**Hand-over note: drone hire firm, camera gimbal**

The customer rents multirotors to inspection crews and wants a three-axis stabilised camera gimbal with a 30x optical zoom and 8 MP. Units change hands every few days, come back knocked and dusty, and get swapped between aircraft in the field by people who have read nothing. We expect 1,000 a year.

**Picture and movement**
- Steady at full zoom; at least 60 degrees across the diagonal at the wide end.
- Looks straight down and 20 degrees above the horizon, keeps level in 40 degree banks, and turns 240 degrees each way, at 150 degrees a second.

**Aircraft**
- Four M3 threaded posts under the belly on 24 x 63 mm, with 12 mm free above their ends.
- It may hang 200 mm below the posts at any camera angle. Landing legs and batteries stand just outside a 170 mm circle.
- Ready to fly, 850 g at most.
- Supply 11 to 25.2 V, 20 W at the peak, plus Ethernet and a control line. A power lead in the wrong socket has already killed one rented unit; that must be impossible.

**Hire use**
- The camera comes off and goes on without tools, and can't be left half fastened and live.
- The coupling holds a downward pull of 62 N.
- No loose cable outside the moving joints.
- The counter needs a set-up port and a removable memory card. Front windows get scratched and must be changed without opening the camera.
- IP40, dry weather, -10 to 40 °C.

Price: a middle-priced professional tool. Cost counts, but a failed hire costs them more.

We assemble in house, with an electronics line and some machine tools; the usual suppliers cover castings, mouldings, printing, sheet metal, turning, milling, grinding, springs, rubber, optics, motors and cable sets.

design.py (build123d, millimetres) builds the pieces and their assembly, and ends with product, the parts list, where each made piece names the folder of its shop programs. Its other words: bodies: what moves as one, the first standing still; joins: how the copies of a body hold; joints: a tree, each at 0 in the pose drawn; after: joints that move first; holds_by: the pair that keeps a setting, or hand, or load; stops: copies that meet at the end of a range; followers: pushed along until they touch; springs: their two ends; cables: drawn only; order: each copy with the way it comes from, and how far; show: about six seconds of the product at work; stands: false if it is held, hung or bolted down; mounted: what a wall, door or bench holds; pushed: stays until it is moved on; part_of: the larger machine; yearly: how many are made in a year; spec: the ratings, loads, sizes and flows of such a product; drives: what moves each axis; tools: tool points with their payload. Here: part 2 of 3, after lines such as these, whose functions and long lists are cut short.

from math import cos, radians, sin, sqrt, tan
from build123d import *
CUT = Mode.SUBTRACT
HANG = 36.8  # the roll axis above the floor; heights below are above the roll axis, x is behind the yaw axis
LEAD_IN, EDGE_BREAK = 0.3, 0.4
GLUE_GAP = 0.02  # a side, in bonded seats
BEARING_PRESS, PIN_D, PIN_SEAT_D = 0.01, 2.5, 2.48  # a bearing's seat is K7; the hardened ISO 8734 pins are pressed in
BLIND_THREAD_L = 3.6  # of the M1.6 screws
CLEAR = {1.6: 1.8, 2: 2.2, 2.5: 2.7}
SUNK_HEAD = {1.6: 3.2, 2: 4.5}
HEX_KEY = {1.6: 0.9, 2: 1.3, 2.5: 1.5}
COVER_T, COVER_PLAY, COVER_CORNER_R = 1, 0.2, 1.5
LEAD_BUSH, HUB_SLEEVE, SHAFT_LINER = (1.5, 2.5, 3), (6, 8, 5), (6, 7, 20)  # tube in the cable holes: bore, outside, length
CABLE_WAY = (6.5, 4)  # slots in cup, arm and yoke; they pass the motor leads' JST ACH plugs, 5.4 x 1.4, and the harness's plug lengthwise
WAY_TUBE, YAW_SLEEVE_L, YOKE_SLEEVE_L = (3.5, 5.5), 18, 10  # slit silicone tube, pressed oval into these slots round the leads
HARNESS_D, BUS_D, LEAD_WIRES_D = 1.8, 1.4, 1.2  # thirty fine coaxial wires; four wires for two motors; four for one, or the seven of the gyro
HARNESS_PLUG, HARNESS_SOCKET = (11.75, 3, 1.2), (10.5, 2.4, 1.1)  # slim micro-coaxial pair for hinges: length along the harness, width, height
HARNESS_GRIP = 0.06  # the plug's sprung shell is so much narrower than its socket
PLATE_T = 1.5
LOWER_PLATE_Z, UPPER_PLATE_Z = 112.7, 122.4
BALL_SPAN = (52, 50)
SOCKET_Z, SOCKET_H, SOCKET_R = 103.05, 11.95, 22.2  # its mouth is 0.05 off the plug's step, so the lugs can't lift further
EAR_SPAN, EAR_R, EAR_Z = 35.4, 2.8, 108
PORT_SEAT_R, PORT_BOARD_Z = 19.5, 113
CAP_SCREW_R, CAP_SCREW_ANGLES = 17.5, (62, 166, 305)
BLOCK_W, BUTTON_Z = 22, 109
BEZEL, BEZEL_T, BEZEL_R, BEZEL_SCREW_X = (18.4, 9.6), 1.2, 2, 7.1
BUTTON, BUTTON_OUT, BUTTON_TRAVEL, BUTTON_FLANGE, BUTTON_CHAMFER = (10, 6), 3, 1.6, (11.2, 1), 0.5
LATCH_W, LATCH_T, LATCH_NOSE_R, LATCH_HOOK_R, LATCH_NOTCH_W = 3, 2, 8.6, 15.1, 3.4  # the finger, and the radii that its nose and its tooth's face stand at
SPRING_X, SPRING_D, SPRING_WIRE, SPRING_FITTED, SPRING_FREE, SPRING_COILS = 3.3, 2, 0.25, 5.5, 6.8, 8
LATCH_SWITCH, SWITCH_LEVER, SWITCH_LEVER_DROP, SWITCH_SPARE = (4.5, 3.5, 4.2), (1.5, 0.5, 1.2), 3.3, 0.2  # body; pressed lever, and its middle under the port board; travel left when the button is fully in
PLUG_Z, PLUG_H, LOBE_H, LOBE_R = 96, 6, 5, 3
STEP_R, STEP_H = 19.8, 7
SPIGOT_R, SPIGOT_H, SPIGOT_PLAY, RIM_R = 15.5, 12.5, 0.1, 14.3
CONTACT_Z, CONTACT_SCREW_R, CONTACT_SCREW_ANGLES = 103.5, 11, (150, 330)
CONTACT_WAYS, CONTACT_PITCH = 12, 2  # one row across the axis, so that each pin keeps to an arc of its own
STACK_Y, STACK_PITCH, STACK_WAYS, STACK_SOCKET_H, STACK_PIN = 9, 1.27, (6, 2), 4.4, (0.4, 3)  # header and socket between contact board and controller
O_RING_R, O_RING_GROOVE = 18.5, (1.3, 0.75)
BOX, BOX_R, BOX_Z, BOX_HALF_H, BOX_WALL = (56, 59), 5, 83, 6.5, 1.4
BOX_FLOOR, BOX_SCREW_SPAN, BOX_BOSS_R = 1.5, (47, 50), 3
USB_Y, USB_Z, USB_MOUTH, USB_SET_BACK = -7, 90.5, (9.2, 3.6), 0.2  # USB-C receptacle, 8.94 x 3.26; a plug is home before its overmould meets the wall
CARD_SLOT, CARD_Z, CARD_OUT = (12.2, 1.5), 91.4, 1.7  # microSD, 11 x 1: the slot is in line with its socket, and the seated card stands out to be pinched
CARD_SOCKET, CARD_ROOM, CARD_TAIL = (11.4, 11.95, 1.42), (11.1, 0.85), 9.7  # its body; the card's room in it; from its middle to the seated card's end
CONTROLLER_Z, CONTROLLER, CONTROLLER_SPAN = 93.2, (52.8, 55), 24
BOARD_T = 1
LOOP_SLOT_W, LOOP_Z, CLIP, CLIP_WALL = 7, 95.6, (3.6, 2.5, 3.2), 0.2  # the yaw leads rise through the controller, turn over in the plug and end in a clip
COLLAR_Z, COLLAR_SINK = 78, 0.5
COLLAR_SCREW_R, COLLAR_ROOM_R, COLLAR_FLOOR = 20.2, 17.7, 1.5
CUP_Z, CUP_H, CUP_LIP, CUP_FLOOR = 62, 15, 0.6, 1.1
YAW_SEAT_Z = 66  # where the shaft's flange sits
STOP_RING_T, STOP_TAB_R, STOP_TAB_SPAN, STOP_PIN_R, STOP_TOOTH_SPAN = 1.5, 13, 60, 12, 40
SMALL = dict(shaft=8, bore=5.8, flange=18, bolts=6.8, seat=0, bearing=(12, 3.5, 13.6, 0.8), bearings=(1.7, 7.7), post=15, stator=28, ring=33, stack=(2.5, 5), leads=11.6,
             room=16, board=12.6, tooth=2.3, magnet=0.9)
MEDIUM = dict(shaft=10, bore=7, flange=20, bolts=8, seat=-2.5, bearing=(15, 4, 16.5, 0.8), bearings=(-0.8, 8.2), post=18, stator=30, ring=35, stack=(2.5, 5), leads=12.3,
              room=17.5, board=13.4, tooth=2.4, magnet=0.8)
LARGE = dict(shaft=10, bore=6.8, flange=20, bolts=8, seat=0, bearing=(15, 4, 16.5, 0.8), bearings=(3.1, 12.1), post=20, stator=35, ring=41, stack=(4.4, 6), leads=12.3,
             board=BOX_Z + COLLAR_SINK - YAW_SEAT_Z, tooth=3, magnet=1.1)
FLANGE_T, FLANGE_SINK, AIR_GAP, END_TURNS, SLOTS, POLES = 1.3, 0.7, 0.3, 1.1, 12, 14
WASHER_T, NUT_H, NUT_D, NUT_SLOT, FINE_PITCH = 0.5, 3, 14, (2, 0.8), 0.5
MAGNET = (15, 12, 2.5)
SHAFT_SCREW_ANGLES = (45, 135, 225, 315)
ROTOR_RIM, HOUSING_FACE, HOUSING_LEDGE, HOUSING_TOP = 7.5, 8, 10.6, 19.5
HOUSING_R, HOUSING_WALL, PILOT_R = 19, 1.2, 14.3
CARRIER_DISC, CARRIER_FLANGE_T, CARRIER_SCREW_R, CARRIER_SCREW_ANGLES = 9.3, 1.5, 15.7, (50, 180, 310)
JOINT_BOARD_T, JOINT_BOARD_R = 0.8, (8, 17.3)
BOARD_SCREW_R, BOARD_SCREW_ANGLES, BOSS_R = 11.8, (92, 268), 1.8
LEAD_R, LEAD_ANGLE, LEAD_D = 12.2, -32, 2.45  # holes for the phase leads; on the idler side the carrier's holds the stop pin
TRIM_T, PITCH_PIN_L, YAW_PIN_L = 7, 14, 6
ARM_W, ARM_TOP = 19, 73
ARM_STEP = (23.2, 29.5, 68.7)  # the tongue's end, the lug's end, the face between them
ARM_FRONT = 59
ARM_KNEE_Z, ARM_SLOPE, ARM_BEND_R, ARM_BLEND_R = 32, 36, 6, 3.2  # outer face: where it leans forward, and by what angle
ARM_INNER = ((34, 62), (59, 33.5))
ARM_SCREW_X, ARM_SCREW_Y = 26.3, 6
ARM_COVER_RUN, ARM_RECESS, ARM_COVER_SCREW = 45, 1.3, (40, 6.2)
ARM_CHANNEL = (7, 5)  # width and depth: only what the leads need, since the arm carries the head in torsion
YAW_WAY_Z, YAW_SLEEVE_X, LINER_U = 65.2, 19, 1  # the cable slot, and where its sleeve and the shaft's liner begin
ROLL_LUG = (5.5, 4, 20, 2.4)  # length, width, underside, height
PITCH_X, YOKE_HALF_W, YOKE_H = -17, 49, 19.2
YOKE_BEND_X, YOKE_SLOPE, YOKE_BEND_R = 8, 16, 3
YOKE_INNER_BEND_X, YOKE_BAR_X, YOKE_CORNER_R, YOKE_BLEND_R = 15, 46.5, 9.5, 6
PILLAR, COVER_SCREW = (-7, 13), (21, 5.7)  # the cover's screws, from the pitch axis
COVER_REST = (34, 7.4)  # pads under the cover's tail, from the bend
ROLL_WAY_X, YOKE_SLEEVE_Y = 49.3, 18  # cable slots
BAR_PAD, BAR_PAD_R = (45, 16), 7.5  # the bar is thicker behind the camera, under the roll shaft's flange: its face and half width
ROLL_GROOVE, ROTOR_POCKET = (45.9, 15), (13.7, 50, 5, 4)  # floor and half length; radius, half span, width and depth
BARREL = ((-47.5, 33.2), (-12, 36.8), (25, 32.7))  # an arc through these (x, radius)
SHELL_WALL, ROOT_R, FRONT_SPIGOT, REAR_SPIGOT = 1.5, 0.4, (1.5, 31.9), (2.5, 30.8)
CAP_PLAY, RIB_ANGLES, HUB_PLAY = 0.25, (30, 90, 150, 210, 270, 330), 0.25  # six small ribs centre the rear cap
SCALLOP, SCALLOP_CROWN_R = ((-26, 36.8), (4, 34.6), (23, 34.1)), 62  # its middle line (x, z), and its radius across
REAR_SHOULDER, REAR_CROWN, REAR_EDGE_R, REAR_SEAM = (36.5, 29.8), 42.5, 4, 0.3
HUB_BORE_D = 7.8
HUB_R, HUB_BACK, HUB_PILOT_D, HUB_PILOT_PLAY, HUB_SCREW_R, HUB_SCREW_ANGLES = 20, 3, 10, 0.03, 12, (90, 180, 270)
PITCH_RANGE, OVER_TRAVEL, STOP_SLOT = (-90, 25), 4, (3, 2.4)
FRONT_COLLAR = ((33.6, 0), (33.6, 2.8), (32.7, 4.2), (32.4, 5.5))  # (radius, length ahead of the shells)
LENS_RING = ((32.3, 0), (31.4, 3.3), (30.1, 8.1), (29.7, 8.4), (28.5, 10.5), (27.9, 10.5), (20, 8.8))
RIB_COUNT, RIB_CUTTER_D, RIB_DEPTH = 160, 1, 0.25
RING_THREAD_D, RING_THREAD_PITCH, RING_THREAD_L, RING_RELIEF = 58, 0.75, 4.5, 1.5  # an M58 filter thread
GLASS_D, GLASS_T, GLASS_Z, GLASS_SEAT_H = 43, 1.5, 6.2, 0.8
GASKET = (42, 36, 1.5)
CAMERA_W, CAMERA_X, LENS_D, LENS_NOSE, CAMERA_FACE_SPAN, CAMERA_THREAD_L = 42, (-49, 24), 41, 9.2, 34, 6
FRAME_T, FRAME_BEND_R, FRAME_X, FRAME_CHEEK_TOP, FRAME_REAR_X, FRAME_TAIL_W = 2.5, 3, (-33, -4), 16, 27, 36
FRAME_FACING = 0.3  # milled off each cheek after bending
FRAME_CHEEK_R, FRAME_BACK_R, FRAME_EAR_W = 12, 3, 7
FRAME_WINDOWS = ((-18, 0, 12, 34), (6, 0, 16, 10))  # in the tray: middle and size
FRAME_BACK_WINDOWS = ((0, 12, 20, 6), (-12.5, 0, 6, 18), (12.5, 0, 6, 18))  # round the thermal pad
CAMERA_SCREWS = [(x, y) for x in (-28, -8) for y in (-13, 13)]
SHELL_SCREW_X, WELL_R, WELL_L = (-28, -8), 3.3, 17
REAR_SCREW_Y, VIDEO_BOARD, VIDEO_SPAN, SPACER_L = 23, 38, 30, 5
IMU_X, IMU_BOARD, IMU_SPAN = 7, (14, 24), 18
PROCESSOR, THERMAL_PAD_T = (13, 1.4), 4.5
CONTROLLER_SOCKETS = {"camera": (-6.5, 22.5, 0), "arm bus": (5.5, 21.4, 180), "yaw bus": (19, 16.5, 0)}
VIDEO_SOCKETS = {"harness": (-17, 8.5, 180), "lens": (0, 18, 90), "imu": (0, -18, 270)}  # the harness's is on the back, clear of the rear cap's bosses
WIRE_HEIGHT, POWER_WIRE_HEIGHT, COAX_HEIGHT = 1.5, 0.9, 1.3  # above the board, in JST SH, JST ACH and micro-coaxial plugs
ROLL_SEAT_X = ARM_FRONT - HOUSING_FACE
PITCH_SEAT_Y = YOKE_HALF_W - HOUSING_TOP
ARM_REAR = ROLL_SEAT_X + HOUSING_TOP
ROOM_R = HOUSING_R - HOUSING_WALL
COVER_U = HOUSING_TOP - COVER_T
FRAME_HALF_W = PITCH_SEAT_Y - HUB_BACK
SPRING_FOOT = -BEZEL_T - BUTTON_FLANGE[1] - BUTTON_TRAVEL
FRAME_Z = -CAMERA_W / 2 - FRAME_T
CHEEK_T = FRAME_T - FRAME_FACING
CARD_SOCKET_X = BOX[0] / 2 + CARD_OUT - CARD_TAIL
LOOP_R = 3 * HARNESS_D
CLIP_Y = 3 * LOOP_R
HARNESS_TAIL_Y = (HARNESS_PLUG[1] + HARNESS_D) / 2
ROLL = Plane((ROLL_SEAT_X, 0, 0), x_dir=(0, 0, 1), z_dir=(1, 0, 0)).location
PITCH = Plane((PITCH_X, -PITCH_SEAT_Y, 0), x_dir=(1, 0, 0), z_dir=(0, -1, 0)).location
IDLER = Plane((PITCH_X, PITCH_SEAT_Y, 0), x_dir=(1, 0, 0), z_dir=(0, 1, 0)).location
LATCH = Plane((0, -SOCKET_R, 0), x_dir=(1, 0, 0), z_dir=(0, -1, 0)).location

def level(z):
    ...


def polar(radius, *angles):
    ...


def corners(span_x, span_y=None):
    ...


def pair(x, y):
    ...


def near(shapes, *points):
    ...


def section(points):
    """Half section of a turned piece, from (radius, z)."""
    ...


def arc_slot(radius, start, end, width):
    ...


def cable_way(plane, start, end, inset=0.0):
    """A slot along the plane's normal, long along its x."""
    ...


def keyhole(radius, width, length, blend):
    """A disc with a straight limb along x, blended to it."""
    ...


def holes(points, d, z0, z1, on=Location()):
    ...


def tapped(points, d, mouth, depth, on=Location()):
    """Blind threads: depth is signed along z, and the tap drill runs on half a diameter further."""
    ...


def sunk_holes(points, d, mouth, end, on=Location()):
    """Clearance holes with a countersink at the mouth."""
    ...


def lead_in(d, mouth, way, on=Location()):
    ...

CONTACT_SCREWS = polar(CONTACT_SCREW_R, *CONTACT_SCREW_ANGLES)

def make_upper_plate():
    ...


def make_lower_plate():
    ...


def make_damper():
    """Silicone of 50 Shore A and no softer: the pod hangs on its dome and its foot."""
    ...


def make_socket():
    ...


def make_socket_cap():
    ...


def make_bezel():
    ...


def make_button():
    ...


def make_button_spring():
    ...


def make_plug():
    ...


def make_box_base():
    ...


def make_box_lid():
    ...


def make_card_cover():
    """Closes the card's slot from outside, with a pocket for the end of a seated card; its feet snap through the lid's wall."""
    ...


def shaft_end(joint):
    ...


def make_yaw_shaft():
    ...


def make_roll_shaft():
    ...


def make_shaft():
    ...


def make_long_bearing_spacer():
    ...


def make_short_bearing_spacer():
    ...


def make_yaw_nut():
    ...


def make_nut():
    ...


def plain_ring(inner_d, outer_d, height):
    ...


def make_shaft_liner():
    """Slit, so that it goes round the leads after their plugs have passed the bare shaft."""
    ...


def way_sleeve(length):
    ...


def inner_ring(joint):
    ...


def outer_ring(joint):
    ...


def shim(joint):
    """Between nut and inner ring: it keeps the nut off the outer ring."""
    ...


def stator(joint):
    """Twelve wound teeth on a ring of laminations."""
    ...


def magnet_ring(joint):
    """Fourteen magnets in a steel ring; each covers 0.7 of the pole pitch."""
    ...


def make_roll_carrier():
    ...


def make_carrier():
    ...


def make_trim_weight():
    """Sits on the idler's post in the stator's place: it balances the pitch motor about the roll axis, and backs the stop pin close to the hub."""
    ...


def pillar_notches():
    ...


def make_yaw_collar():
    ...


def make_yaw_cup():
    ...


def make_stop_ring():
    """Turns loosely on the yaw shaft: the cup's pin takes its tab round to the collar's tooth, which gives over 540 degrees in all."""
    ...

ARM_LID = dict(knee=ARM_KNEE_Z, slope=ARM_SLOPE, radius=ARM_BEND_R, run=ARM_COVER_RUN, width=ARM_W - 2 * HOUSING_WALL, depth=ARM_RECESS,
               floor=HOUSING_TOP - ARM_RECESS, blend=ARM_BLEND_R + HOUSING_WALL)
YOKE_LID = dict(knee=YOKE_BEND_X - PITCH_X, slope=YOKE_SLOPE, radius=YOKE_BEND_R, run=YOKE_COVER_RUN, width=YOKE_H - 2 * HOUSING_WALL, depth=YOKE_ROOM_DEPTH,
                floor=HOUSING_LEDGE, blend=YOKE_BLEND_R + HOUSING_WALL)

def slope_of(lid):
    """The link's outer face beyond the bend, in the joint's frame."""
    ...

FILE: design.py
def housing_room(lid, bosses=(), slope_bosses=()):
    """What is milled out of a link under its cover: the carrier's room, and the recess or channel along the slope."""
    half = lid["width"] / 2
    with BuildSketch() as flat:
        add(keyhole(ROOM_R, lid["width"], lid["knee"] + 3, lid["blend"]))
        fillet(flat.vertices().group_by(Axis.X)[-1], 2.1)
    with BuildSketch() as channel:
        with Locations((-6, 0)):
            RectangleRounded(lid["run"] + 6, lid["width"], 1.6, align=(Align.MIN, Align.CENTER))
    with BuildPart() as room:
        extrude(level(lid["floor"]) * flat.sketch, HOUSING_TOP - lid["floor"])
        with BuildSketch(level(HOUSING_LEDGE)):
            Circle(ROOM_R)
        extrude(amount=HOUSING_TOP - HOUSING_LEDGE)
        extrude(slope_of(lid) * channel.sketch, -lid["depth"], dir=Plane(slope_of(lid)).z_dir)
        for on, places, top in ((Location(), bosses, COVER_U), (slope_of(lid), slope_bosses, -COVER_T)):
            for x, y in places:
                with BuildSketch(Plane(on).offset(top)):
                    with Locations((x, y / abs(y) * half)):
                        SlotCenterToCenter(2 * (half - abs(y)), 2 * BOSS_R, rotation=90)
                extrude(amount=-HOUSING_TOP / 2, mode=CUT)
    return room.part


def arm_channel():
    """The leads' way from the roll motor's room up the arm."""
    width, depth = ARM_CHANNEL
    with BuildPart() as channel:
        with BuildSketch(level(HOUSING_TOP)):
            RectangleRounded(ARM_KNEE_Z + 2, width, 2.1, align=(Align.MIN, Align.CENTER))
        extrude(amount=-depth)
        with BuildSketch(Plane(slope_of(ARM_LID))):
            with Locations((-2, 0)):
                RectangleRounded(ARM_COVER_RUN + 2, width, 2.1, align=(Align.MIN, Align.CENTER))
        extrude(amount=-depth)
    return channel.part


def carrier_seat(on):
    holes([(0, 0)], 2 * PILOT_R, HOUSING_FACE, HOUSING_LEDGE, on)
    lead_in(2 * PILOT_R, HOUSING_LEDGE, -1, on)
    holes(polar(CARRIER_SCREW_R, *CARRIER_SCREW_ANGLES), 1.6, HOUSING_FACE, HOUSING_LEDGE, on)


def cover(lid, screws, slope_screws=()):
    """A sheet cover, flush in its link and bent to follow it."""
    play, angle, r = COVER_PLAY, radians(lid["slope"]), lid["radius"]
    width, start = lid["width"] - 2 * play, r * tan(angle / 2)
    with BuildPart() as part:
        extrude(level(COVER_U) * keyhole(ROOM_R - play, width, lid["knee"] - start, lid["blend"] + play), COVER_T)
        with BuildSketch(Plane.YZ.offset(lid["knee"] - start)):
            with Locations((0, HOUSING_TOP - COVER_T / 2)):
                Rectangle(width, COVER_T)
        revolve(axis=Axis((lid["knee"] - start, 0, HOUSING_TOP - r), (0, 1, 0)), revolution_arc=lid["slope"])
        with BuildSketch(Plane(slope_of(lid))) as tail:
            with Locations((start, 0)):
                Rectangle(lid["run"] - play - start, width, align=(Align.MIN, Align.CENTER))
            fillet(tail.vertices().group_by(Axis.X)[-1], COVER_CORNER_R)
        extrude(amount=-COVER_T)
        sunk_holes(screws, 1.6, HOUSING_TOP, COVER_U)
        if slope_screws:
            sunk_holes(slope_screws, 1.6, 0, -COVER_T, slope_of(lid))
    return part.part


def make_arm_cover():
    return cover(ARM_LID, pair(*PILLAR), pair(*ARM_COVER_SCREW))


def make_pitch_cover():
    return cover(YOKE_LID, pair(*PILLAR) + pair(*COVER_SCREW))


def make_yaw_arm():
    tongue, lug, step = ARM_STEP
    shoulder = (ARM_REAR - (ARM_TOP - ARM_KNEE_Z) * tan(radians(ARM_SLOPE)), ARM_TOP)
    length, width, under, height = ROLL_LUG
    with BuildPart() as arm:
        with BuildSketch(Plane.XZ) as side:
            Polygon((tongue, CUP_Z), *ARM_INNER, (ARM_FRONT, 0), (ARM_REAR, 0), (ARM_REAR, ARM_KNEE_Z), shoulder, (lug, ARM_TOP), (lug, step), (tongue, step), align=None)
            fillet(near(side.vertices(), ARM_INNER[0], shoulder), 8)
            fillet(near(side.vertices(), ARM_INNER[1], (ARM_REAR, ARM_KNEE_Z)), ARM_BEND_R)
        extrude(amount=ARM_W / 2, both=True)
        extrude(ROLL * level(HOUSING_FACE).location * keyhole(HOUSING_R, ARM_W, ARM_KNEE_Z - 6, ARM_BLEND_R), HOUSING_TOP - HOUSING_FACE)
        chamfer(near(arm.edges(), (ARM_FRONT, 0, -HOUSING_R), (ARM_REAR, 0, -HOUSING_R)), EDGE_BREAK)  # they run on up both sides
        with BuildSketch(Plane.YZ.offset(ARM_FRONT)):  # the yoke meets this lug at 57 degrees of roll, either way
            with Locations((0, under + height / 2)):
                RectangleRounded(width, height, 0.8)
        extrude(amount=-length)
        add(ROLL * housing_room(ARM_LID, slope_bosses=pair(*ARM_COVER_SCREW)), mode=CUT)
        add(ROLL * arm_channel(), mode=CUT)
        carrier_seat(ROLL)
        tapped(pair(*ARM_COVER_SCREW), 1.6, -COVER_T, -BLIND_THREAD_L, ROLL * slope_of(ARM_LID))
        add(Pos(0, 0, YAW_WAY_Z) * cable_way(Plane.YZ, tongue, shoulder[0] + 2), mode=CUT)
        sunk_holes(pair(ARM_SCREW_X, ARM_SCREW_Y), 2, CUP_Z, step)
    return arm.part


def make_yoke():
    slope, inner_y, rear = tan(radians(YOKE_SLOPE)), PITCH_SEAT_Y + HOUSING_FACE, ROLL_SEAT_X + ROTOR_RIM
    outer_corner = (rear, YOKE_HALF_W - (rear - YOKE_BEND_X) * slope)
    inner_corner = (YOKE_BAR_X, inner_y - (YOKE_BAR_X - YOKE_INNER_BEND_X) * slope)
    ring_d, stack, seat = MEDIUM["ring"] + 2 * GLUE_GAP, MEDIUM["stack"][0], MEDIUM["seat"]
    pad_foot, (pocket_r, pocket_span, pocket_w, pocket_depth) = (YOKE_BAR_X, BAR_PAD[1] + 2 * (YOKE_BAR_X - BAR_PAD[0])), ROTOR_POCKET
    with BuildSketch() as plan:
        Polygon((PITCH_X, inner_y), (YOKE_INNER_BEND_X, inner_y), inner_corner, pad_foot, BAR_PAD, (BAR_PAD[0], 0), (rear, 0), outer_corner, (YOKE_BEND_X, YOKE_HALF_W),
                (PITCH_X, YOKE_HALF_W), align=None)
        for corner, radius in ((outer_corner, YOKE_CORNER_R), (inner_corner, 3.2), (pad_foot, BAR_PAD_R), ((YOKE_BEND_X, YOKE_HALF_W), YOKE_BEND_R), ((YOKE_INNER_BEND_X, inner_y), 10)):
            fillet(near(plan.vertices(), corner), radius)
        mirror(about=Plane.XZ)
    with BuildSketch() as rotor:
        for turn in (90, 270):
            add(keyhole(HOUSING_R, YOKE_H, HOUSING_R + 4, 3.2), rotation=turn)
    room = housing_room(YOKE_LID, bosses=pair(*COVER_SCREW), slope_bosses=pair(*COVER_REST))
    with BuildPart() as yoke:
        extrude(plan.sketch, YOKE_H / 2, both=True)
        extrude(ROLL * level(YOKE_BAR_X - ROLL_SEAT_X).location * rotor.sketch, rear - YOKE_BAR_X)
        for side in (PITCH, IDLER):
            extrude(side * level(HOUSING_FACE).location * keyhole(HOUSING_R, YOKE_H, YOKE_LID["knee"] - 2, YOKE_BLEND_R), HOUSING_TOP - HOUSING_FACE)
        chamfer(near(yoke.edges(), (PITCH_X - HOUSING_R, YOKE_HALF_W, 0)), EDGE_BREAK)  # it runs on round both arms
        for side in (PITCH, IDLER):
            add(side * room, mode=CUT)
            carrier_seat(side)
            tapped(pair(*COVER_SCREW), 1.6, COVER_U, -BLIND_THREAD_L, side)
        holes([(0, 0)], ring_d, stack, ROTOR_RIM, ROLL)  # the roll motor's rotor
        lead_in(ring_d, ROTOR_RIM, -1, ROLL)
        holes([(0, 0)], MEDIUM["ring"] - 1.5, FLANGE_SINK, stack, ROLL)
        holes([(0, 0)], MEDIUM["flange"], seat, FLANGE_SINK, ROLL)
        holes(polar(MEDIUM["bolts"], *SHAFT_SCREW_ANGLES), 1.6, BAR_PAD[0] - ROLL_SEAT_X, seat, ROLL)
        for floor, half in (ROLL_GROOVE, (ROLL_WAY_X - CABLE_WAY[1] / 2, MEDIUM["ring"] / 2 - 0.2)):  # cable way under the shaft's flange and on to the slots
            with BuildSketch(Plane(ROLL).offset(stack)):
                RectangleRounded(CABLE_WAY[0], 2 * half, 2.6)
            extrude(amount=floor - ROLL_SEAT_X - stack, mode=CUT)
        for middle in (0, 180):  # lightening pockets
            extrude(ROLL * level(FLANGE_SINK).location * arc_slot(pocket_r, middle - pocket_span, middle + pocket_span, pocket_w), -pocket_depth, dir=(1, 0, 0), mode=CUT)
        add(Pos(ROLL_WAY_X, 0, 0) * cable_way(Plane.ZX, -YOKE_HALF_W, YOKE_HALF_W), mode=CUT)
    return yoke.part


# ---------------------------------------------------------------- barrel

def hub_profile():
    ring, stack, pilot = SMALL["ring"] / 2 + GLUE_GAP, SMALL["stack"][0], (HUB_PILOT_D - HUB_PILOT_PLAY) / 2
    return [(HUB_BORE_D / 2, -HUB_BACK - CHEEK_T), (pilot - 0.2, -HUB_BACK - CHEEK_T), (pilot, -HUB_BACK - CHEEK_T + 0.2), (pilot, -HUB_BACK), (15, -HUB_BACK), (HUB_R, -0.5),
            (HUB_R, ROTOR_RIM - LEAD_IN), (HUB_R - LEAD_IN, ROTOR_RIM), (ring + LEAD_IN, ROTOR_RIM), (ring, ROTOR_RIM - LEAD_IN), (ring, stack), (ring - 0.7, stack),
            (ring - 0.7, FLANGE_SINK), (SMALL["flange"] / 2, FLANGE_SINK), (SMALL["flange"] / 2, 0), (HUB_BORE_D / 2, 0)]


def make_pitch_hub():
    with BuildPart() as hub:
        revolve(section(hub_profile()), Axis.Z)
        stop = arc_slot(SMALL["leads"], LEAD_ANGLE - PITCH_RANGE[1] - OVER_TRAVEL, LEAD_ANGLE - PITCH_RANGE[0] + OVER_TRAVEL, STOP_SLOT[0])
        extrude(level(FLANGE_SINK) * stop, -STOP_SLOT[1], mode=CUT)  # for the stop pin
        holes(polar(SMALL["bolts"], *SHAFT_SCREW_ANGLES), 1.6, -HUB_BACK, 0)
        sunk_holes(polar(HUB_SCREW_R, *HUB_SCREW_ANGLES), 2, FLANGE_SINK, -HUB_BACK)
    return hub.part

def barrel_body(inside, past=0.0):
    """The barrel between the ends of its spigots, or the room in it, which may run past them."""
    (x0, r0), (x1, r1), (x2, r2) = BARREL
    front, rear = x0 - FRONT_SPIGOT[0] - past, x2 + REAR_SPIGOT[0] + past
    with BuildPart() as body:
        with BuildSketch() as sketch:
            with BuildLine():
                if inside:
                    w, a, b = SHELL_WALL, FRONT_SPIGOT[1] - 1.3, REAR_SPIGOT[1] - 1.3
                    arc = Edge.make_three_point_arc((x0, r0 - w), (x1, r1 - w), (x2, r2 - w)).trim(0.035, 0.96)
                    add(arc)
                    Polyline(arc @ 0, (x0 + 0.3, a), (front, a), (front, 0), (rear, 0), (rear, b), (x2, b), arc @ 1)
                else:
                    ThreePointArc(*BARREL)
                    Polyline((x0, r0), (x0, FRONT_SPIGOT[1]), (front, FRONT_SPIGOT[1]), (front, 0), (rear, 0), (rear, REAR_SPIGOT[1]), (x2, REAR_SPIGOT[1]), (x2, r2))
            make_face()
            if inside:
                fillet([v for v in sketch.vertices() if front < v.X < rear], SHELL_WALL)
            else:
                fillet(near(sketch.vertices(), (x0, FRONT_SPIGOT[1]), (x2, REAR_SPIGOT[1])), ROOT_R)
        revolve(axis=Axis.X)
        if not inside:
            add([Solid.make_cone(CAP_PLAY + 0.35, CAP_PLAY + 0.25, REAR_SPIGOT[0], Plane((x2 - 0.2, y, z), x_dir=(0, -y, -z), z_dir=(1, 0, 0))) for y, z in polar(REAR_SPIGOT[1] - 0.2, *RIB_ANGLES)])
    return body.part


def scallop(drop=0.0):
    """What is taken off the barrel's crown: hollow along the barrel, and flatter than the barrel across it."""
    axis = Axis((0, 0, SCALLOP[1][1] - SCALLOP_CROWN_R), (1, 0, 0))
    with BuildSketch(Plane.XZ) as sketch:
        with BuildLine():
            arc = ThreePointArc(*[(x, z - drop) for x, z in SCALLOP])
            Polyline(arc @ 0, (SCALLOP[0][0], 45), (SCALLOP[2][0], 45), arc @ 1)
        make_face()
    return Solid.revolve(sketch.sketch.face().rotate(axis, -25), 50, axis)


def shell(side):
    with BuildPart() as room:
        add(barrel_body(True, 1))
        if side > 0:
            add(scallop(SHELL_WALL), mode=CUT)
    with BuildPart() as part:
        add(barrel_body(False))
        if side > 0:
            add(scallop(), mode=CUT)
        add(room.part, mode=CUT)
        split(bisect_by=Plane.XY, keep=Keep.TOP if side > 0 else Keep.BOTTOM)
        holes([(0, 0)], 2 * (HUB_R + HUB_PLAY), -YOKE_HALF_W, YOKE_HALF_W, Pos(PITCH_X, 0, 0) * Rot(90, 0, 0))
    return part.part


def make_upper_shell():
    return shell(1)


def screw_well(length):
    """Outside of a moulded boss and the room for an M2 screw in it, as (radius, z) from the boss's end; 1 degree of draft."""
    lean = length * tan(radians(1))
    return ([(0, 0), (WELL_R, 0), (WELL_R + lean, length), (0, length)],
            [(0, 0), (1.2, 0), (1.2, SHELL_WALL), (2.2, SHELL_WALL), (2.2 + lean, length), (0, length)])


def wells(places, length, skin):
    """The bosses, cut off inside the skin, and the screws' rooms."""
    boss, room = (Solid.revolve(section(p).face(), 360, Axis.Z) for p in screw_well(length))
    return [(place * boss) & skin for place in places], [place * room for place in places]


def well_roots(edges, places):
    """Where the bosses meet the wall."""
    return [e for e in edges.filter_by(GeomType.BSPLINE) if any(WELL_R < Vector(*list((p.inverse() * Pos(e @ 0.5)).position)[:2]).length < WELL_R + 0.5 for p in places)]


SHELL_WELLS = [Pos(x, 0, FRAME_Z) * Rot(180, 0, 0) for x in SHELL_SCREW_X]
REAR_WELLS = [Pos(FRAME_REAR_X, y, 0) * Rot(0, 90, 0) for y in (-REAR_SCREW_Y, REAR_SCREW_Y)]


def make_lower_shell():
    bosses, rooms = wells(SHELL_WELLS, WELL_L, Pos(0, 0, -0.6) * barrel_body(True))
    with BuildPart() as part:
        add(shell(-1))
        add(bosses)
        add(rooms, mode=CUT)
        fillet(well_roots(part.edges(), SHELL_WELLS), ROOT_R)
    return part.part


def rear_body(inset):
    x0, r0 = BARREL[2][0] + REAR_SEAM, BARREL[2][1]
    (x1, r1), crown = REAR_SHOULDER, REAR_CROWN - inset
    edge = (x1 - 0.8 * inset, r1 - 0.8 * inset)
    with BuildPart() as body:
        with BuildSketch() as sketch:
            with BuildLine():
                if inset < SHELL_WALL:
                    Polyline((crown, 0), (x0, 0), (x0, r0 - inset), edge)
                else:
                    Polyline((crown, 0), (x0, 0), (x0, REAR_SPIGOT[1] + CAP_PLAY + 0.1), (x0 + REAR_SPIGOT[0] + 0.3, REAR_SPIGOT[1] + CAP_PLAY), edge)
                TangentArc((crown, 0), edge, tangent=(0, 1))
            make_face()
            fillet(near(sketch.vertices(), edge), REAR_EDGE_R - inset)
            if inset >= SHELL_WALL:
                fillet(near(sketch.vertices(), (x0 + REAR_SPIGOT[0], REAR_SPIGOT[1])), ROOT_R)
        revolve(axis=Axis.X)
    return body.part


def make_rear_cap():
    skin = rear_body(0.7) + Pos(FRAME_REAR_X, 0, 0) * Rot(0, 90, 0) * Cylinder(REAR_SPIGOT[1] - 2, 14)
    bosses, rooms = wells(REAR_WELLS, WELL_L, skin)
    with BuildPart() as cap:
        add(rear_body(0))
        add(rear_body(SHELL_WALL), mode=CUT)
        add(bosses)
        add(rooms, mode=CUT)
        fillet(well_roots(cap.edges(), REAR_WELLS), ROOT_R)
    return cap.part


def front_collar_profile():
    web, end, thread, root = FRONT_SPIGOT[0], FRONT_COLLAR[-1][1], RING_THREAD_D / 2, RING_THREAD_D / 2 - 0.55
    seat, bore, tip = FRONT_SPIGOT[1] + 0.1, LENS_D / 2 + 0.05, FRONT_COLLAR[-1][1] + RING_THREAD_L
    return [(bore + LEAD_IN, web), (seat, web), (seat, LEAD_IN), (seat + LEAD_IN, 0), *FRONT_COLLAR, (root, end), (root, end + RING_RELIEF), (thread, end + RING_RELIEF),
            (thread, tip - 0.5), (thread - 0.5, tip), (thread - 1.6, tip), (thread - 1.6, web + 1.3), (bore, web + 1.3), (bore, web + LEAD_IN)]


def make_front_collar():
    with BuildPart() as collar:
        revolve(section(front_collar_profile()), Axis.Z)
        holes(corners(CAMERA_FACE_SPAN), CLEAR[2], 0, FRONT_COLLAR[1][1])
    return collar.part


def lens_ring_profile():
    thread, seat, opening = RING_THREAD_D / 2, GLASS_D / 2 + 0.1, LENS_RING[-1][0]
    floor = GLASS_Z + GLASS_T - GLASS_SEAT_H
    return [*LENS_RING, (opening, GLASS_Z + GLASS_T), (seat, GLASS_Z + GLASS_T), (seat, floor + LEAD_IN), (seat + LEAD_IN, floor),
            (thread + 0.2, floor), (thread + 0.2, RING_THREAD_L), (thread, RING_THREAD_L), (thread, 0)]


def rib_path():
    """Both ends (radius, z) of the line that the middle of a flute follows along the ring's cone."""
    (r0, z0), (r1, z1) = LENS_RING[1:3]
    out, run = RIB_CUTTER_D / 2 - RIB_DEPTH, 1
    return (r0 + out, z0), (r1 + out - (r0 - r1) * run / (z1 - z0), z1 + run)


def make_lens_ring():
    (r0, z0), (r1, z1) = rib_path()
    flute = Solid.extrude(Face(Wire.make_circle(RIB_CUTTER_D / 2, Plane((r0, 0, z0)))), (r1 - r0, 0, z1 - z0))
    with BuildPart() as ring:
        revolve(section(lens_ring_profile()), Axis.Z)
        with PolarLocations(0, RIB_COUNT, 180 / RIB_COUNT):
            add(flute, mode=CUT)
    return ring.part


def make_gasket():
    return plain_ring(GASKET[1], GASKET[0], GASKET[2])


def make_camera_frame():
    """A tray with two cheeks for the pitch hubs and a back for the video board; it leads the processor's heat to the hubs.
    The cheeks are faced together and bored in line after bending, so the two stub shafts make one axis."""
    t, r, (x0, x1) = FRAME_T, FRAME_BEND_R, FRAME_X
    knee, half = FRAME_Z + t + r, FRAME_HALF_W + FRAME_FACING
    with BuildPart() as frame:
        with BuildSketch(Plane.YZ.offset(x0)):
            with Locations((0, FRAME_Z)):
                RectangleRounded(2 * half, 80, r + t, align=(Align.CENTER, Align.MIN))
            with Locations((0, FRAME_Z + t)):
                RectangleRounded(2 * (half - t), 80, r, align=(Align.CENTER, Align.MIN), mode=CUT)
        extrude(amount=x1 - x0)
        with BuildSketch(Plane.XZ) as cheek:
            with Locations((x0, FRAME_Z)):
                Rectangle(x1 - x0, FRAME_CHEEK_TOP - FRAME_Z, align=(Align.MIN, Align.MIN))
            fillet(cheek.vertices().group_by(Axis.Y)[-1], FRAME_CHEEK_R)
        extrude(amount=FRAME_HALF_W, both=True, mode=Mode.INTERSECT)
        with BuildSketch(Plane.XZ):
            with BuildLine():
                FilletPolyline((x1, FRAME_Z), (FRAME_REAR_X, FRAME_Z), (FRAME_REAR_X, knee + 1), radius=r + t)
                FilletPolyline((x1, FRAME_Z + t), (FRAME_REAR_X - t, FRAME_Z + t), (FRAME_REAR_X - t, knee + 1), radius=r)
                Line((x1, FRAME_Z), (x1, FRAME_Z + t))
                Line((FRAME_REAR_X, knee + 1), (FRAME_REAR_X - t, knee + 1))
            make_face()
        extrude(amount=FRAME_TAIL_W / 2, both=True)
        with BuildSketch(Plane.YZ.offset(FRAME_REAR_X)) as back:
            with Locations((0, knee)):
                Rectangle(FRAME_TAIL_W, FRAME_TAIL_W / 2 - knee, align=(Align.CENTER, Align.MIN))
            fillet(back.vertices().group_by(Axis.Y)[-1], FRAME_BACK_R)
            SlotCenterToCenter(2 * REAR_SCREW_Y, FRAME_EAR_W)
        extrude(amount=-t)
        for side in (PITCH, IDLER):
            holes([(0, 0)], HUB_PILOT_D, -HUB_BACK - t, -HUB_BACK, side)
            holes(polar(HUB_SCREW_R, *HUB_SCREW_ANGLES), 2, -HUB_BACK - t, -HUB_BACK, side)
        holes(CAMERA_SCREWS + [(x, 0) for x in SHELL_SCREW_X], CLEAR[2], FRAME_Z, FRAME_Z + t)
        for plane, windows in ((level(FRAME_Z), FRAME_WINDOWS), (Plane.YZ.offset(FRAME_REAR_X - t), FRAME_BACK_WINDOWS)):
            with BuildSketch(plane):
                for x, y, *size in windows:
                    with Locations((x, y)):
                        RectangleRounded(*size, FRAME_T)
            extrude(amount=t, mode=CUT)
        holes(pair(IMU_X, IMU_SPAN / 2), 2, FRAME_Z, FRAME_Z + t)
        holes(corners(VIDEO_SPAN) + [(-REAR_SCREW_Y, 0), (REAR_SCREW_Y, 0)], 2, FRAME_REAR_X - t, FRAME_REAR_X, Plane.YZ.location)
    return frame.part


def make_zoom_block():
    """Bought: lens groups, steppers, iris and sensor in one housing."""
    x0, x1 = CAMERA_X
    with BuildPart() as block:
        with BuildSketch(Plane.YZ.offset(x0)):
            RectangleRounded(CAMERA_W, CAMERA_W, 5)
        extrude(amount=x1 - x0)
        with BuildSketch(Plane.YZ.offset(x0)):
            Circle(LENS_D / 2)
        extrude(amount=-LENS_NOSE)
        holes([(0, 0)], GASKET[1], x0 - LENS_NOSE, x0 - 2, Plane.YZ.location)
        with BuildSketch():  # the waist round the zoom groups
            with Locations(*pair(x0 + 22, CAMERA_W / 2)):
                RectangleRounded(30, 8, 2)
        extrude(amount=CAMERA_W, both=True, mode=CUT)
        with BuildSketch(level(-CAMERA_W / 2)):  # it stands on the front of its underside only
            Rectangle(x1, CAMERA_W, align=(Align.MIN, Align.CENTER))
        extrude(amount=1.5, mode=CUT)
        with BuildSketch(level(CAMERA_W / 2)):  # the steppers for zoom and focus
            with Locations((x1 - 16, 0)):
                RectangleRounded(24, 24, 2)
        extrude(amount=6)
        holes(corners(CAMERA_FACE_SPAN), 2, x0, x0 + CAMERA_THREAD_L, Plane.YZ.location)
        holes(CAMERA_SCREWS + [(x, 0) for x in SHELL_SCREW_X], 2, -CAMERA_W / 2, CAMERA_THREAD_L - CAMERA_W / 2)
    return block.part


def make_front_lens():
    with BuildPart() as lens:
        with BuildSketch(Plane.XZ):
            with BuildLine():
                TangentArc((0, LENS_NOSE - 1.5), (GASKET[1] / 2, 2), tangent=(1, 0))
                Polyline((GASKET[1] / 2, 2), (GASKET[1] / 2, 0), (0, 0), (0, LENS_NOSE - 1.5))
            make_face()
        revolve(axis=Axis.Z)
    return lens.part


def make_glass():
    with BuildPart() as glass:
        Cylinder(GLASS_D / 2, GLASS_T, align=(Align.CENTER, Align.CENTER, Align.MIN))
    return glass.part


# ---------------------------------------------------------------- circuit boards

def bare_board(outline, thickness, screws, d):
    with BuildPart() as board:
        extrude(outline, thickness)
        holes(screws, CLEAR[d], 0, thickness)
    return board.part


def make_port_board():
    with BuildSketch() as outline:
        Circle(PORT_SEAT_R - 0.15)
    return bare_board(outline.sketch, BOARD_T, polar(CAP_SCREW_R, *CAP_SCREW_ANGLES), 1.6)


def make_contact_board():
    with BuildSketch() as outline:
        Circle(RIM_R - 0.15)
    return bare_board(outline.sketch, BOARD_T, CONTACT_SCREWS, 1.6)


def make_controller_board():
    with BuildSketch() as outline:
        Rectangle(*CONTROLLER)
        with Locations(*corners(*CONTROLLER)):
            RectangleRounded(13, 13, 3, mode=CUT)
        chamfer([v for v in outline.vertices() if abs(v.X) == CONTROLLER[0] / 2 or abs(v.Y) == CONTROLLER[1] / 2], 1)
        SlotCenterPoint((0, LOOP_R), (0, 0), LOOP_SLOT_W, mode=CUT)
    return bare_board(outline.sketch, BOARD_T, corners(CONTROLLER_SPAN), 2)


def make_joint_board():
    with BuildSketch() as outline:
        Circle(JOINT_BOARD_R[1])
        Circle(JOINT_BOARD_R[0], mode=CUT)
        add(pillar_notches(), mode=CUT)
        with Locations(*polar(LEAD_R, LEAD_ANGLE)):
            Circle(1.5, mode=CUT)
    return bare_board(outline.sketch, JOINT_BOARD_T, polar(BOARD_SCREW_R, *BOARD_SCREW_ANGLES), 1.6)


def make_video_board():
    with BuildSketch() as outline:
        RectangleRounded(VIDEO_BOARD, VIDEO_BOARD, 3)
    return bare_board(outline.sketch, BOARD_T, corners(VIDEO_SPAN), 2)


def make_imu_board():
    with BuildSketch() as outline:
        RectangleRounded(*IMU_BOARD, 2)
    return bare_board(outline.sketch, BOARD_T, pair(0, IMU_SPAN / 2), 2)


def make_spring_contacts():
    """Twelve sprung pins with rolling balls in their tips, in a plastic block, at their working height."""
    height = PORT_BOARD_Z - CONTACT_Z - BOARD_T
    with BuildPart() as block:
        with BuildSketch():
            Rectangle(CONTACT_WAYS * CONTACT_PITCH + 0.4, CONTACT_PITCH + 0.4)
        extrude(amount=2 - height)
        with BuildSketch():
            with GridLocations(CONTACT_PITCH, CONTACT_PITCH, CONTACT_WAYS, 1):
                Circle(0.45)
        extrude(amount=-height)
    return block.part


def make_latch_switch():
    """The latch's nose opens it unless the button is out. Its sprung lever is drawn pressed home; free, it reaches the nose."""
    with BuildPart() as switch:
        with Locations((0, SWITCH_LEVER[1], 0)):
            Box(*LATCH_SWITCH, align=(Align.CENTER, Align.MIN, Align.MAX))
        with Locations((0, 0, -SWITCH_LEVER_DROP)):
            Box(*SWITCH_LEVER, align=(Align.CENTER, Align.MIN, Align.CENTER))
    return switch.part


def stack_pins(side):
    with BuildSketch() as pins:
        with GridLocations(STACK_PITCH, STACK_PITCH, *STACK_WAYS):
            Rectangle(side, side)
    return pins.sketch


def stack_outline():
    with BuildSketch() as outline:
        Rectangle(STACK_WAYS[0] * STACK_PITCH + 0.4, STACK_WAYS[1] * STACK_PITCH + 0.5)
    return outline.sketch


def make_stacking_socket():
    with BuildPart() as socket:
        extrude(stack_outline(), STACK_SOCKET_H)
        extrude(level(0.8) * stack_pins(STACK_PIN[0]), STACK_SOCKET_H, mode=CUT)
    return socket.part


def make_stacking_header():
    gap = CONTACT_Z - CONTROLLER_Z - STACK_SOCKET_H
    with BuildPart() as header:
        extrude(stack_outline(), 0.5 - gap)
        extrude(stack_pins(STACK_PIN[0]), -gap - STACK_PIN[1])
    return header.part


def make_harness_socket():
    with BuildPart() as socket:
        Box(*HARNESS_SOCKET, align=(Align.CENTER, Align.CENTER, Align.MIN))
    return socket.part


def make_harness_plug():
    """Its wires are gathered and taped along its side and leave at its end, so it goes through the shafts lengthwise, in line with the harness."""
    length, width, height = HARNESS_PLUG
    with BuildPart() as plug:
        with BuildSketch(Plane.YZ):
            with Locations((-width / 2, COAX_HEIGHT - HARNESS_D / 2)):
                Rectangle(width / 2 + HARNESS_TAIL_Y, height, align=(Align.MIN, Align.MIN))
            with Locations((HARNESS_TAIL_Y, COAX_HEIGHT)):
                Circle(HARNESS_D / 2)
        extrude(amount=length / 2, both=True)
        with BuildSketch():
            Rectangle(HARNESS_SOCKET[0] - HARNESS_GRIP, HARNESS_SOCKET[1] - HARNESS_GRIP)
        extrude(amount=HARNESS_SOCKET[2], mode=CUT)
    return plug.part


def make_cable_clip():
    width, length, height = CLIP
    with BuildPart() as clip:
        with BuildSketch(Plane.XZ):
            RectangleRounded(width + 2 * CLIP_WALL, height + CLIP_WALL, 0.8, align=(Align.CENTER, Align.MIN))
            with Locations((0, CLIP_WALL)):
                RectangleRounded(width, height - CLIP_WALL, 0.8 - CLIP_WALL, align=(Align.CENTER, Align.MIN), mode=CUT)
                Rectangle(1, 2 * height, align=(Align.CENTER, Align.MIN), mode=CUT)
        extrude(amount=length / 2, both=True)
    return clip.part


def make_usb_socket():
    with BuildPart() as socket:
        with BuildSketch(Plane.YZ):
            RectangleRounded(8.94, 3.4, 1.3)
        extrude(amount=7.3)
        with BuildSketch(Plane.YZ):
            RectangleRounded(8.34, 2.56, 1.1)
            Rectangle(6.7, 0.7, mode=CUT)
        extrude(amount=6.2, mode=CUT)
    return socket.part


def make_card_socket():
    length, _, height = CARD_SOCKET
    with BuildPart() as socket:
        Box(*CARD_SOCKET, align=(Align.CENTER, Align.CENTER, Align.MIN))
        with BuildSketch(Plane.YZ.offset(length / 2)):
            with Locations((0, height - 0.15)):
                Rectangle(*CARD_ROOM, align=(Align.CENTER, Align.MAX))
        extrude(amount=0.4 - length, mode=CUT)
    return socket.part


def square_pad(side, height):
    with BuildPart() as pad:
        Box(side, side, height, align=(Align.CENTER, Align.CENTER, Align.MIN))
    return pad.part


# ---------------------------------------------------------------- standard parts

def screw(d, length, head, cross=False):
    """head: (radius, z) of the head's outline from the shank outward and up; it has a hexagon socket or a cross recess."""
    with BuildPart() as part:
        revolve(section([(0, -length), (0.38 * d, -length), (d / 2, 0.12 * d - length), *head, (0, head[-1][1])]), Axis.Z)
        with BuildSketch(level(head[-1][1])):
            if cross:
                Rectangle(d, d / 4)
                Rectangle(d / 4, d)
            else:
                RegularPolygon(HEX_KEY[d] / 2, 6, major_radius=False)
        extrude(amount=-0.45 * d, mode=CUT)
    return part.part


def sunk_screw(d, length):
    r = SUNK_HEAD[d] / 2
    return screw(d, length, [(d / 2, d / 2 - r), (r, 0)])


def pan_screw(d, length):
    return screw(d, length, [(d / 2, 0), (d, 0), (d, 0.36 * d), (0.6 * d, 0.8 * d)], cross=True)


def button_screw(d, length):
    return screw(d, length, [(d / 2, 0), (0.94 * d, 0), (0.94 * d, 0.2), (0.75 * d, 0.36 * d), (0.4 * d, 0.56 * d)])


def dowel(d, length):
    with BuildPart() as pin:
        Cylinder(d / 2, length, align=(Align.CENTER, Align.CENTER, Align.MIN))
        chamfer(pin.edges().filter_by(GeomType.CIRCLE), 0.2)
    return pin.part


def make_o_ring():
    with BuildPart() as ring:
        Torus(O_RING_R, 0.5)
    return ring.part


# ---------------------------------------------------------------- assembly

UP = Pos(0, 0, HANG)
FLIP = Rot(180, 0, 0)
YAW_AT, ROLL_AT, PITCH_AT, IDLER_AT = UP * Pos(0, 0, YAW_SEAT_Z), UP * ROLL, UP * PITCH, UP * IDLER
BUTTON_AT = UP * Pos(0, 0, BUTTON_Z) * LATCH
COLLAR_AT = UP * Plane((BARREL[0][0], 0, 0), x_dir=(0, 1, 0), z_dir=(-1, 0, 0)).location
RING_AT = COLLAR_AT * Pos(0, 0, FRONT_COLLAR[-1][1])
VIDEO_AT = UP * Plane((FRAME_REAR_X + SPACER_L + BOARD_T, 0, 0), x_dir=(0, -1, 0), z_dir=(-1, 0, 0)).location
IMU_AT = UP * Pos(IMU_X, 0, FRAME_Z - SPACER_L) * FLIP
CONTROLLER_AT = UP * Pos(0, 0, CONTROLLER_Z) * FLIP


def at(frame, points, z, turn=Location()):
    return [frame * Pos(x, y, z) * turn for x, y in points]


def on_axis(frame, z):
    return frame * Pos(0, 0, z)


def harness_place(board, mouth, z, turn=Location()):
    """The middle of a harness socket, with x toward the end that the wires leave by."""
    x, y, angle = mouth
    return board * Pos(x, y, z) * Rot(0, 0, angle) * turn * Pos(-HARNESS_PLUG[0] / 2, 0, 0)


def bearing_places(frame, joint):
    """The flanges face away from each other and locate the pair both ways."""
    return [on_axis(frame, joint["bearings"][0]), on_axis(frame, joint["bearings"][1] + joint["bearing"][1]) * FLIP]


MOTORS = [(YAW_AT, LARGE), (ROLL_AT, MEDIUM), (PITCH_AT, SMALL)]
BOARDS_AT = [on_axis(frame, joint["board"]) for frame, joint in MOTORS]
HUBS = [PITCH_AT, IDLER_AT]
HARNESS_ENDS = [harness_place(VIDEO_AT, VIDEO_SOCKETS["harness"], 0, FLIP), harness_place(CONTROLLER_AT, CONTROLLER_SOCKETS["camera"], BOARD_T)]
SMALL_BEARINGS = bearing_places(PITCH_AT, SMALL) + bearing_places(IDLER_AT, SMALL)[1:]  # the idler's floats on its shaft
LEAD_BUSHES_U = [COLLAR_Z - YAW_SEAT_Z, CARRIER_DISC, CARRIER_DISC]
BOARD_SCREWS = polar(BOARD_SCREW_R, *BOARD_SCREW_ANGLES)


def shaft_screws(frame, joint):
    return at(frame, polar(joint["bolts"], *SHAFT_SCREW_ANGLES), joint["seat"] + FLANGE_T)


def spacer_place(frame, joint):
    return on_axis(frame, joint["bearings"][0] + joint["bearing"][1])


def nut_place(frame, joint, under=0.0):
    return on_axis(frame, shaft_end(joint) - NUT_H - under)


if __name__ == "__main__":
    damper, spring, shaft, carrier, hub, pitch_cover = make_damper(), make_button_spring(), make_shaft(), make_carrier(), make_pitch_hub(), make_pitch_cover()
    joint_board, spacer, magnet = make_joint_board(), plain_ring(2.2, 4, SPACER_L), plain_ring(MAGNET[1], MAGNET[0], MAGNET[2])
    large_inner, large_outer, large_shim, large_nut, long_spacer = inner_ring(LARGE), outer_ring(LARGE), shim(LARGE), make_yaw_nut(), make_long_bearing_spacer()
    inner, outer, lead_bush, yoke_sleeve = inner_ring(SMALL), outer_ring(SMALL), plain_ring(*LEAD_BUSH), way_sleeve(YOKE_SLEEVE_L)
    sunk_16x4, sunk_2x5, sunk_2x6, sunk_2x10, sunk_2x12 = sunk_screw(1.6, 4), sunk_screw(2, 5), sunk_screw(2, 6), sunk_screw(2, 10), sunk_screw(2, 12)
    pan_16x4, pan_16x5, pan_2x4, pan_2x5, pan_2x6 = pan_screw(1.6, 4), pan_screw(1.6, 5), pan_screw(2, 4), pan_screw(2, 5), pan_screw(2, 6)
    pan_2x8, button_25x6 = pan_screw(2, 8), button_screw(2.5, 6)
    harness_socket, harness_plug = make_harness_socket(), make_harness_plug()

    assembly = Compound(children=[
        on_axis(UP, UPPER_PLATE_Z) * make_upper_plate(),  # Upper plate-1
        on_axis(UP, LOWER_PLATE_Z) * make_lower_plate(),  # Lower plate-1
        *[p * damper for p in at(UP, corners(*BALL_SPAN), LOWER_PLATE_Z)],  # Damper
        on_axis(UP, SOCKET_Z) * make_socket(),  # Socket-1
        *[p * button_25x6 for p in at(UP, corners(EAR_SPAN), LOWER_PLATE_Z + PLATE_T)],  # Socket screw
        on_axis(UP, PORT_BOARD_Z) * make_port_board(),  # Port board-1
        on_axis(UP, PORT_BOARD_Z) * make_spring_contacts(),  # Spring contacts-1
        UP * Pos(0, BUTTON_TRAVEL + SWITCH_SPARE - LATCH_NOSE_R, PORT_BOARD_Z) * make_latch_switch(),  # Latch switch-1
        on_axis(UP, PORT_BOARD_Z + BOARD_T) * make_socket_cap(),  # Socket cap-1
        *[p * pan_16x5 for p in at(UP, polar(CAP_SCREW_R, *CAP_SCREW_ANGLES), PORT_BOARD_Z + BOARD_T + COVER_T)],  # Cap screw
        BUTTON_AT * make_button(),  # Button-1
        *[p * spring for p in at(BUTTON_AT, [(-SPRING_X, 0), (SPRING_X, 0)], SPRING_FOOT)],  # Button spring
        on_axis(BUTTON_AT, -BEZEL_T) * make_bezel(),  # Bezel-1
        *[p * sunk_16x4 for p in at(BUTTON_AT, [(-BEZEL_SCREW_X, 0), (BEZEL_SCREW_X, 0)], 0)],  # Bezel screw

        on_axis(UP, PLUG_Z) * make_plug(),  # Plug-1
        on_axis(UP, PLUG_Z + STEP_H - O_RING_GROOVE[1] + 0.5) * make_o_ring(),  # O-ring-1
        on_axis(UP, CONTACT_Z) * make_contact_board(),  # Contact board-1
        UP * Pos(0, STACK_Y, CONTACT_Z) * make_stacking_header(),  # Stacking header-1
        *[p * pan_16x4 for p in at(UP, CONTACT_SCREWS, CONTACT_Z + BOARD_T)],  # Contact board screw
        on_axis(UP, BOX_Z + BOX_HALF_H) * make_box_lid(),  # Box lid-1
        UP * Pos(BOX[0] / 2, 0, CARD_Z) * Plane.YZ.location * make_card_cover(),  # Card cover-1

        *[p * sunk_2x5 for p in at(UP, corners(EAR_SPAN), PLUG_Z - BOX_FLOOR, FLIP)],  # Plug screw
        CONTROLLER_AT * make_controller_board(),  # Controller board-1
        UP * Pos(USB_SET_BACK - BOX[0] / 2, USB_Y, USB_Z) * make_usb_socket(),  # USB socket-1
        CONTROLLER_AT * Pos(CARD_SOCKET_X, 0, BOARD_T) * make_card_socket(),  # Card socket-1
        UP * Pos(0, STACK_Y, CONTROLLER_Z) * make_stacking_socket(),  # Stacking socket-1
        CONTROLLER_AT * Pos(0, CLIP_Y, BOARD_T) * make_cable_clip(),  # Cable clip-1
        *[p * pan_2x4 for p in at(CONTROLLER_AT, corners(CONTROLLER_SPAN), BOARD_T)],  # Controller screw
        on_axis(UP, BOX_Z) * make_box_base(),  # Box base-1
        *[p * sunk_2x12 for p in at(UP, corners(*BOX_SCREW_SPAN), PLUG_Z)],  # Box screw
        YAW_AT * make_yaw_collar(),  # Yaw collar-1
        *[p * pan_2x5 for p in at(UP, polar(COLLAR_SCREW_R, *SHAFT_SCREW_ANGLES), BOX_Z + BOX_FLOOR)],  # Collar screw

        on_axis(YAW_AT, LARGE["stack"][0]) * stator(LARGE),  # Yaw stator-1
        on_axis(YAW_AT, LARGE["stack"][0]) * magnet_ring(LARGE),  # Yaw rotor-1
        *[p * large_inner for p in bearing_places(YAW_AT, LARGE)],  # Yaw bearing inner ring
        *[p * large_outer for p in bearing_places(YAW_AT, LARGE)],  # Yaw bearing outer ring
        *[spacer_place(f, joint) * long_spacer for f, joint in MOTORS[:2]],  # Long bearing spacer
        YAW_AT * make_yaw_shaft(),  # Yaw shaft-1
        on_axis(YAW_AT, LINER_U) * make_shaft_liner(),  # Yaw shaft liner-1
        *[p * sunk_16x4 for p in shaft_screws(YAW_AT, LARGE)],  # Yaw shaft screw
        nut_place(YAW_AT, LARGE, WASHER_T) * large_shim,  # Yaw shim-1
        nut_place(YAW_AT, LARGE) * large_nut,  # Yaw nut-1
        on_axis(YAW_AT, FLANGE_T + 0.05) * make_stop_ring(),  # Stop ring-1
        YAW_AT * Pos(-STOP_PIN_R, 0, FLANGE_T + STOP_RING_T - YAW_PIN_L) * dowel(PIN_D, YAW_PIN_L),  # Yaw stop pin-1
        on_axis(UP, CUP_Z) * make_yaw_cup(),  # Yaw cup-1
        UP * Pos(YAW_SLEEVE_X, 0, YAW_WAY_Z) * Plane.YZ.location * way_sleeve(YAW_SLEEVE_L),  # Yaw cable sleeve-1
        UP * make_yaw_arm(),  # Yaw arm-1
        *[p * sunk_2x10 for p in at(UP, pair(ARM_SCREW_X, ARM_SCREW_Y), CUP_Z, FLIP)],  # Arm screw
        ROLL_AT * make_arm_cover(),  # Arm cover-1
        *[p * sunk_16x4 for p in at(ROLL_AT, pair(*PILLAR), HOUSING_TOP) + at(ROLL_AT * slope_of(ARM_LID), pair(*ARM_COVER_SCREW), 0)],  # Arm cover screw

        ROLL_AT * make_roll_carrier(),  # Roll carrier-1
        on_axis(ROLL_AT, MEDIUM["stack"][0]) * stator(MEDIUM),  # Roll stator-1
        on_axis(ROLL_AT, MEDIUM["stack"][0]) * magnet_ring(MEDIUM),  # Roll rotor-1
        *[p * large_inner for p in bearing_places(ROLL_AT, MEDIUM)],  # Roll bearing inner ring
        *[p * large_outer for p in bearing_places(ROLL_AT, MEDIUM)],  # Roll bearing outer ring
        ROLL_AT * make_roll_shaft(),  # Roll shaft-1
        nut_place(ROLL_AT, MEDIUM, WASHER_T) * large_shim,  # Roll shim-1
        nut_place(ROLL_AT, MEDIUM) * large_nut,  # Roll nut-1

        *[f * carrier for f in HUBS],  # Carrier
        *[p * sunk_16x4 for f in [ROLL_AT, *HUBS] for p in at(f, polar(CARRIER_SCREW_R, *CARRIER_SCREW_ANGLES), HOUSING_LEDGE + CARRIER_FLANGE_T)],  # Carrier screw
        on_axis(PITCH_AT, SMALL["stack"][0]) * stator(SMALL),  # Stator-1
        on_axis(PITCH_AT, SMALL["stack"][0]) * magnet_ring(SMALL),  # Rotor-1
        *[p * inner for p in SMALL_BEARINGS],  # Bearing inner ring
        *[p * outer for p in SMALL_BEARINGS],  # Bearing outer ring
        spacer_place(PITCH_AT, SMALL) * make_short_bearing_spacer(),  # Short bearing spacer-1
        *[f * shaft for f in HUBS],  # Shaft
        *[p * sunk_16x4 for f, joint in (*MOTORS[1:], (IDLER_AT, SMALL)) for p in shaft_screws(f, joint)],  # Shaft screw
        nut_place(PITCH_AT, SMALL, WASHER_T) * shim(SMALL),  # Shim-1
        nut_place(PITCH_AT, SMALL) * make_nut(),  # Nut-1
        *[on_axis(f, shaft_end(joint) - MAGNET[2]) * magnet for f, joint in MOTORS],  # Encoder magnet
        *[at(f, polar(joint["leads"], LEAD_ANGLE), u)[0] * lead_bush for (f, joint), u in zip(MOTORS, LEAD_BUSHES_U)],  # Lead bush
        *[p * joint_board for p in BOARDS_AT],  # Joint board
        *[p * pan_16x4 for f in BOARDS_AT for p in at(f, BOARD_SCREWS, JOINT_BOARD_T)],  # Joint board screw

        UP * make_yoke(),  # Yoke-1
        *[f * pitch_cover for f in HUBS],  # Pitch cover
        *[p * sunk_16x4 for f in HUBS for p in at(f, pair(*PILLAR) + pair(*COVER_SCREW), HOUSING_TOP)],  # Pitch cover screw
        *[UP * Pos(ROLL_WAY_X, y, 0) * Plane.ZX.location * yoke_sleeve for y in (-YOKE_SLEEVE_Y - YOKE_SLEEVE_L, YOKE_SLEEVE_Y)],  # Yoke cable sleeve
        at(IDLER_AT, polar(SMALL["leads"], LEAD_ANGLE), FLANGE_SINK - STOP_SLOT[1] + 0.5)[0] * dowel(PIN_D, PITCH_PIN_L),  # Pitch stop pin-1
        on_axis(IDLER_AT, CARRIER_DISC - TRIM_T) * make_trim_weight(),  # Trim weight-1

        *[f * hub for f in HUBS],  # Pitch hub
        *[p * sunk_2x6 for f in HUBS for p in at(f, polar(HUB_SCREW_R, *HUB_SCREW_ANGLES), FLANGE_SINK)],  # Hub screw
        on_axis(IDLER_AT, -HUB_BACK - CHEEK_T) * plain_ring(*HUB_SLEEVE),  # Hub cable sleeve-1
        UP * make_camera_frame(),  # Camera frame-1
        UP * make_zoom_block(),  # Zoom block-1
        on_axis(COLLAR_AT, FRONT_SPIGOT[0] + 2) * make_front_lens(),  # Front lens-1
        *[p * pan_2x6 for p in at(UP, CAMERA_SCREWS, FRAME_Z, FLIP)],  # Camera screw
        VIDEO_AT * make_video_board(),  # Video board-1
        on_axis(VIDEO_AT, BOARD_T) * square_pad(*PROCESSOR),  # Video processor-1
        on_axis(VIDEO_AT, BOARD_T + PROCESSOR[1]) * square_pad(PROCESSOR[0], THERMAL_PAD_T),  # Thermal pad-1
        *[p * harness_socket for p in HARNESS_ENDS],  # Harness socket
        *[p * harness_plug for p in HARNESS_ENDS],  # Harness plug
        IMU_AT * make_imu_board(),  # IMU board-1
        *[p * spacer for p in at(VIDEO_AT, corners(VIDEO_SPAN), BOARD_T) + at(IMU_AT, pair(0, IMU_SPAN / 2), -SPACER_L)],  # Spacer
        *[p * pan_2x8 for p in at(VIDEO_AT, corners(VIDEO_SPAN), 0, FLIP) + at(IMU_AT, pair(0, IMU_SPAN / 2), BOARD_T)],  # Spacer screw
        UP * make_lower_shell(),  # Lower shell-1
        *[UP * on_axis(p, SHELL_WALL) * pan_2x8 for p in SHELL_WELLS],  # Shell screw
        UP * make_upper_shell(),  # Upper shell-1
        UP * make_rear_cap(),  # Rear cap-1
        *[UP * on_axis(p, SHELL_WALL) * pan_2x4 for p in REAR_WELLS],  # Rear cap screw
        COLLAR_AT * make_front_collar(),  # Front collar-1
        *[p * pan_2x6 for p in at(COLLAR_AT, corners(CAMERA_FACE_SPAN), FRONT_SPIGOT[0] + 1.3)],  # Front collar screw
        on_axis(RING_AT, GLASS_Z - GASKET[2]) * make_gasket(),  # Glass gasket-1
        on_axis(RING_AT, GLASS_Z) * make_glass(),  # Front glass-1
        RING_AT * make_lens_ring(),  # Lens ring-1
    ])

# ---------------------------------------------------------------- product

DARK, BLACK, SHELL = "#3b3a46 anodised", "#1d1c22 anodised", "#26252d plastic"
AL, STRONG_AL, SHEET_AL = "aluminium 6061-T6", "aluminium 7075-T6", "aluminium 5052-H32"
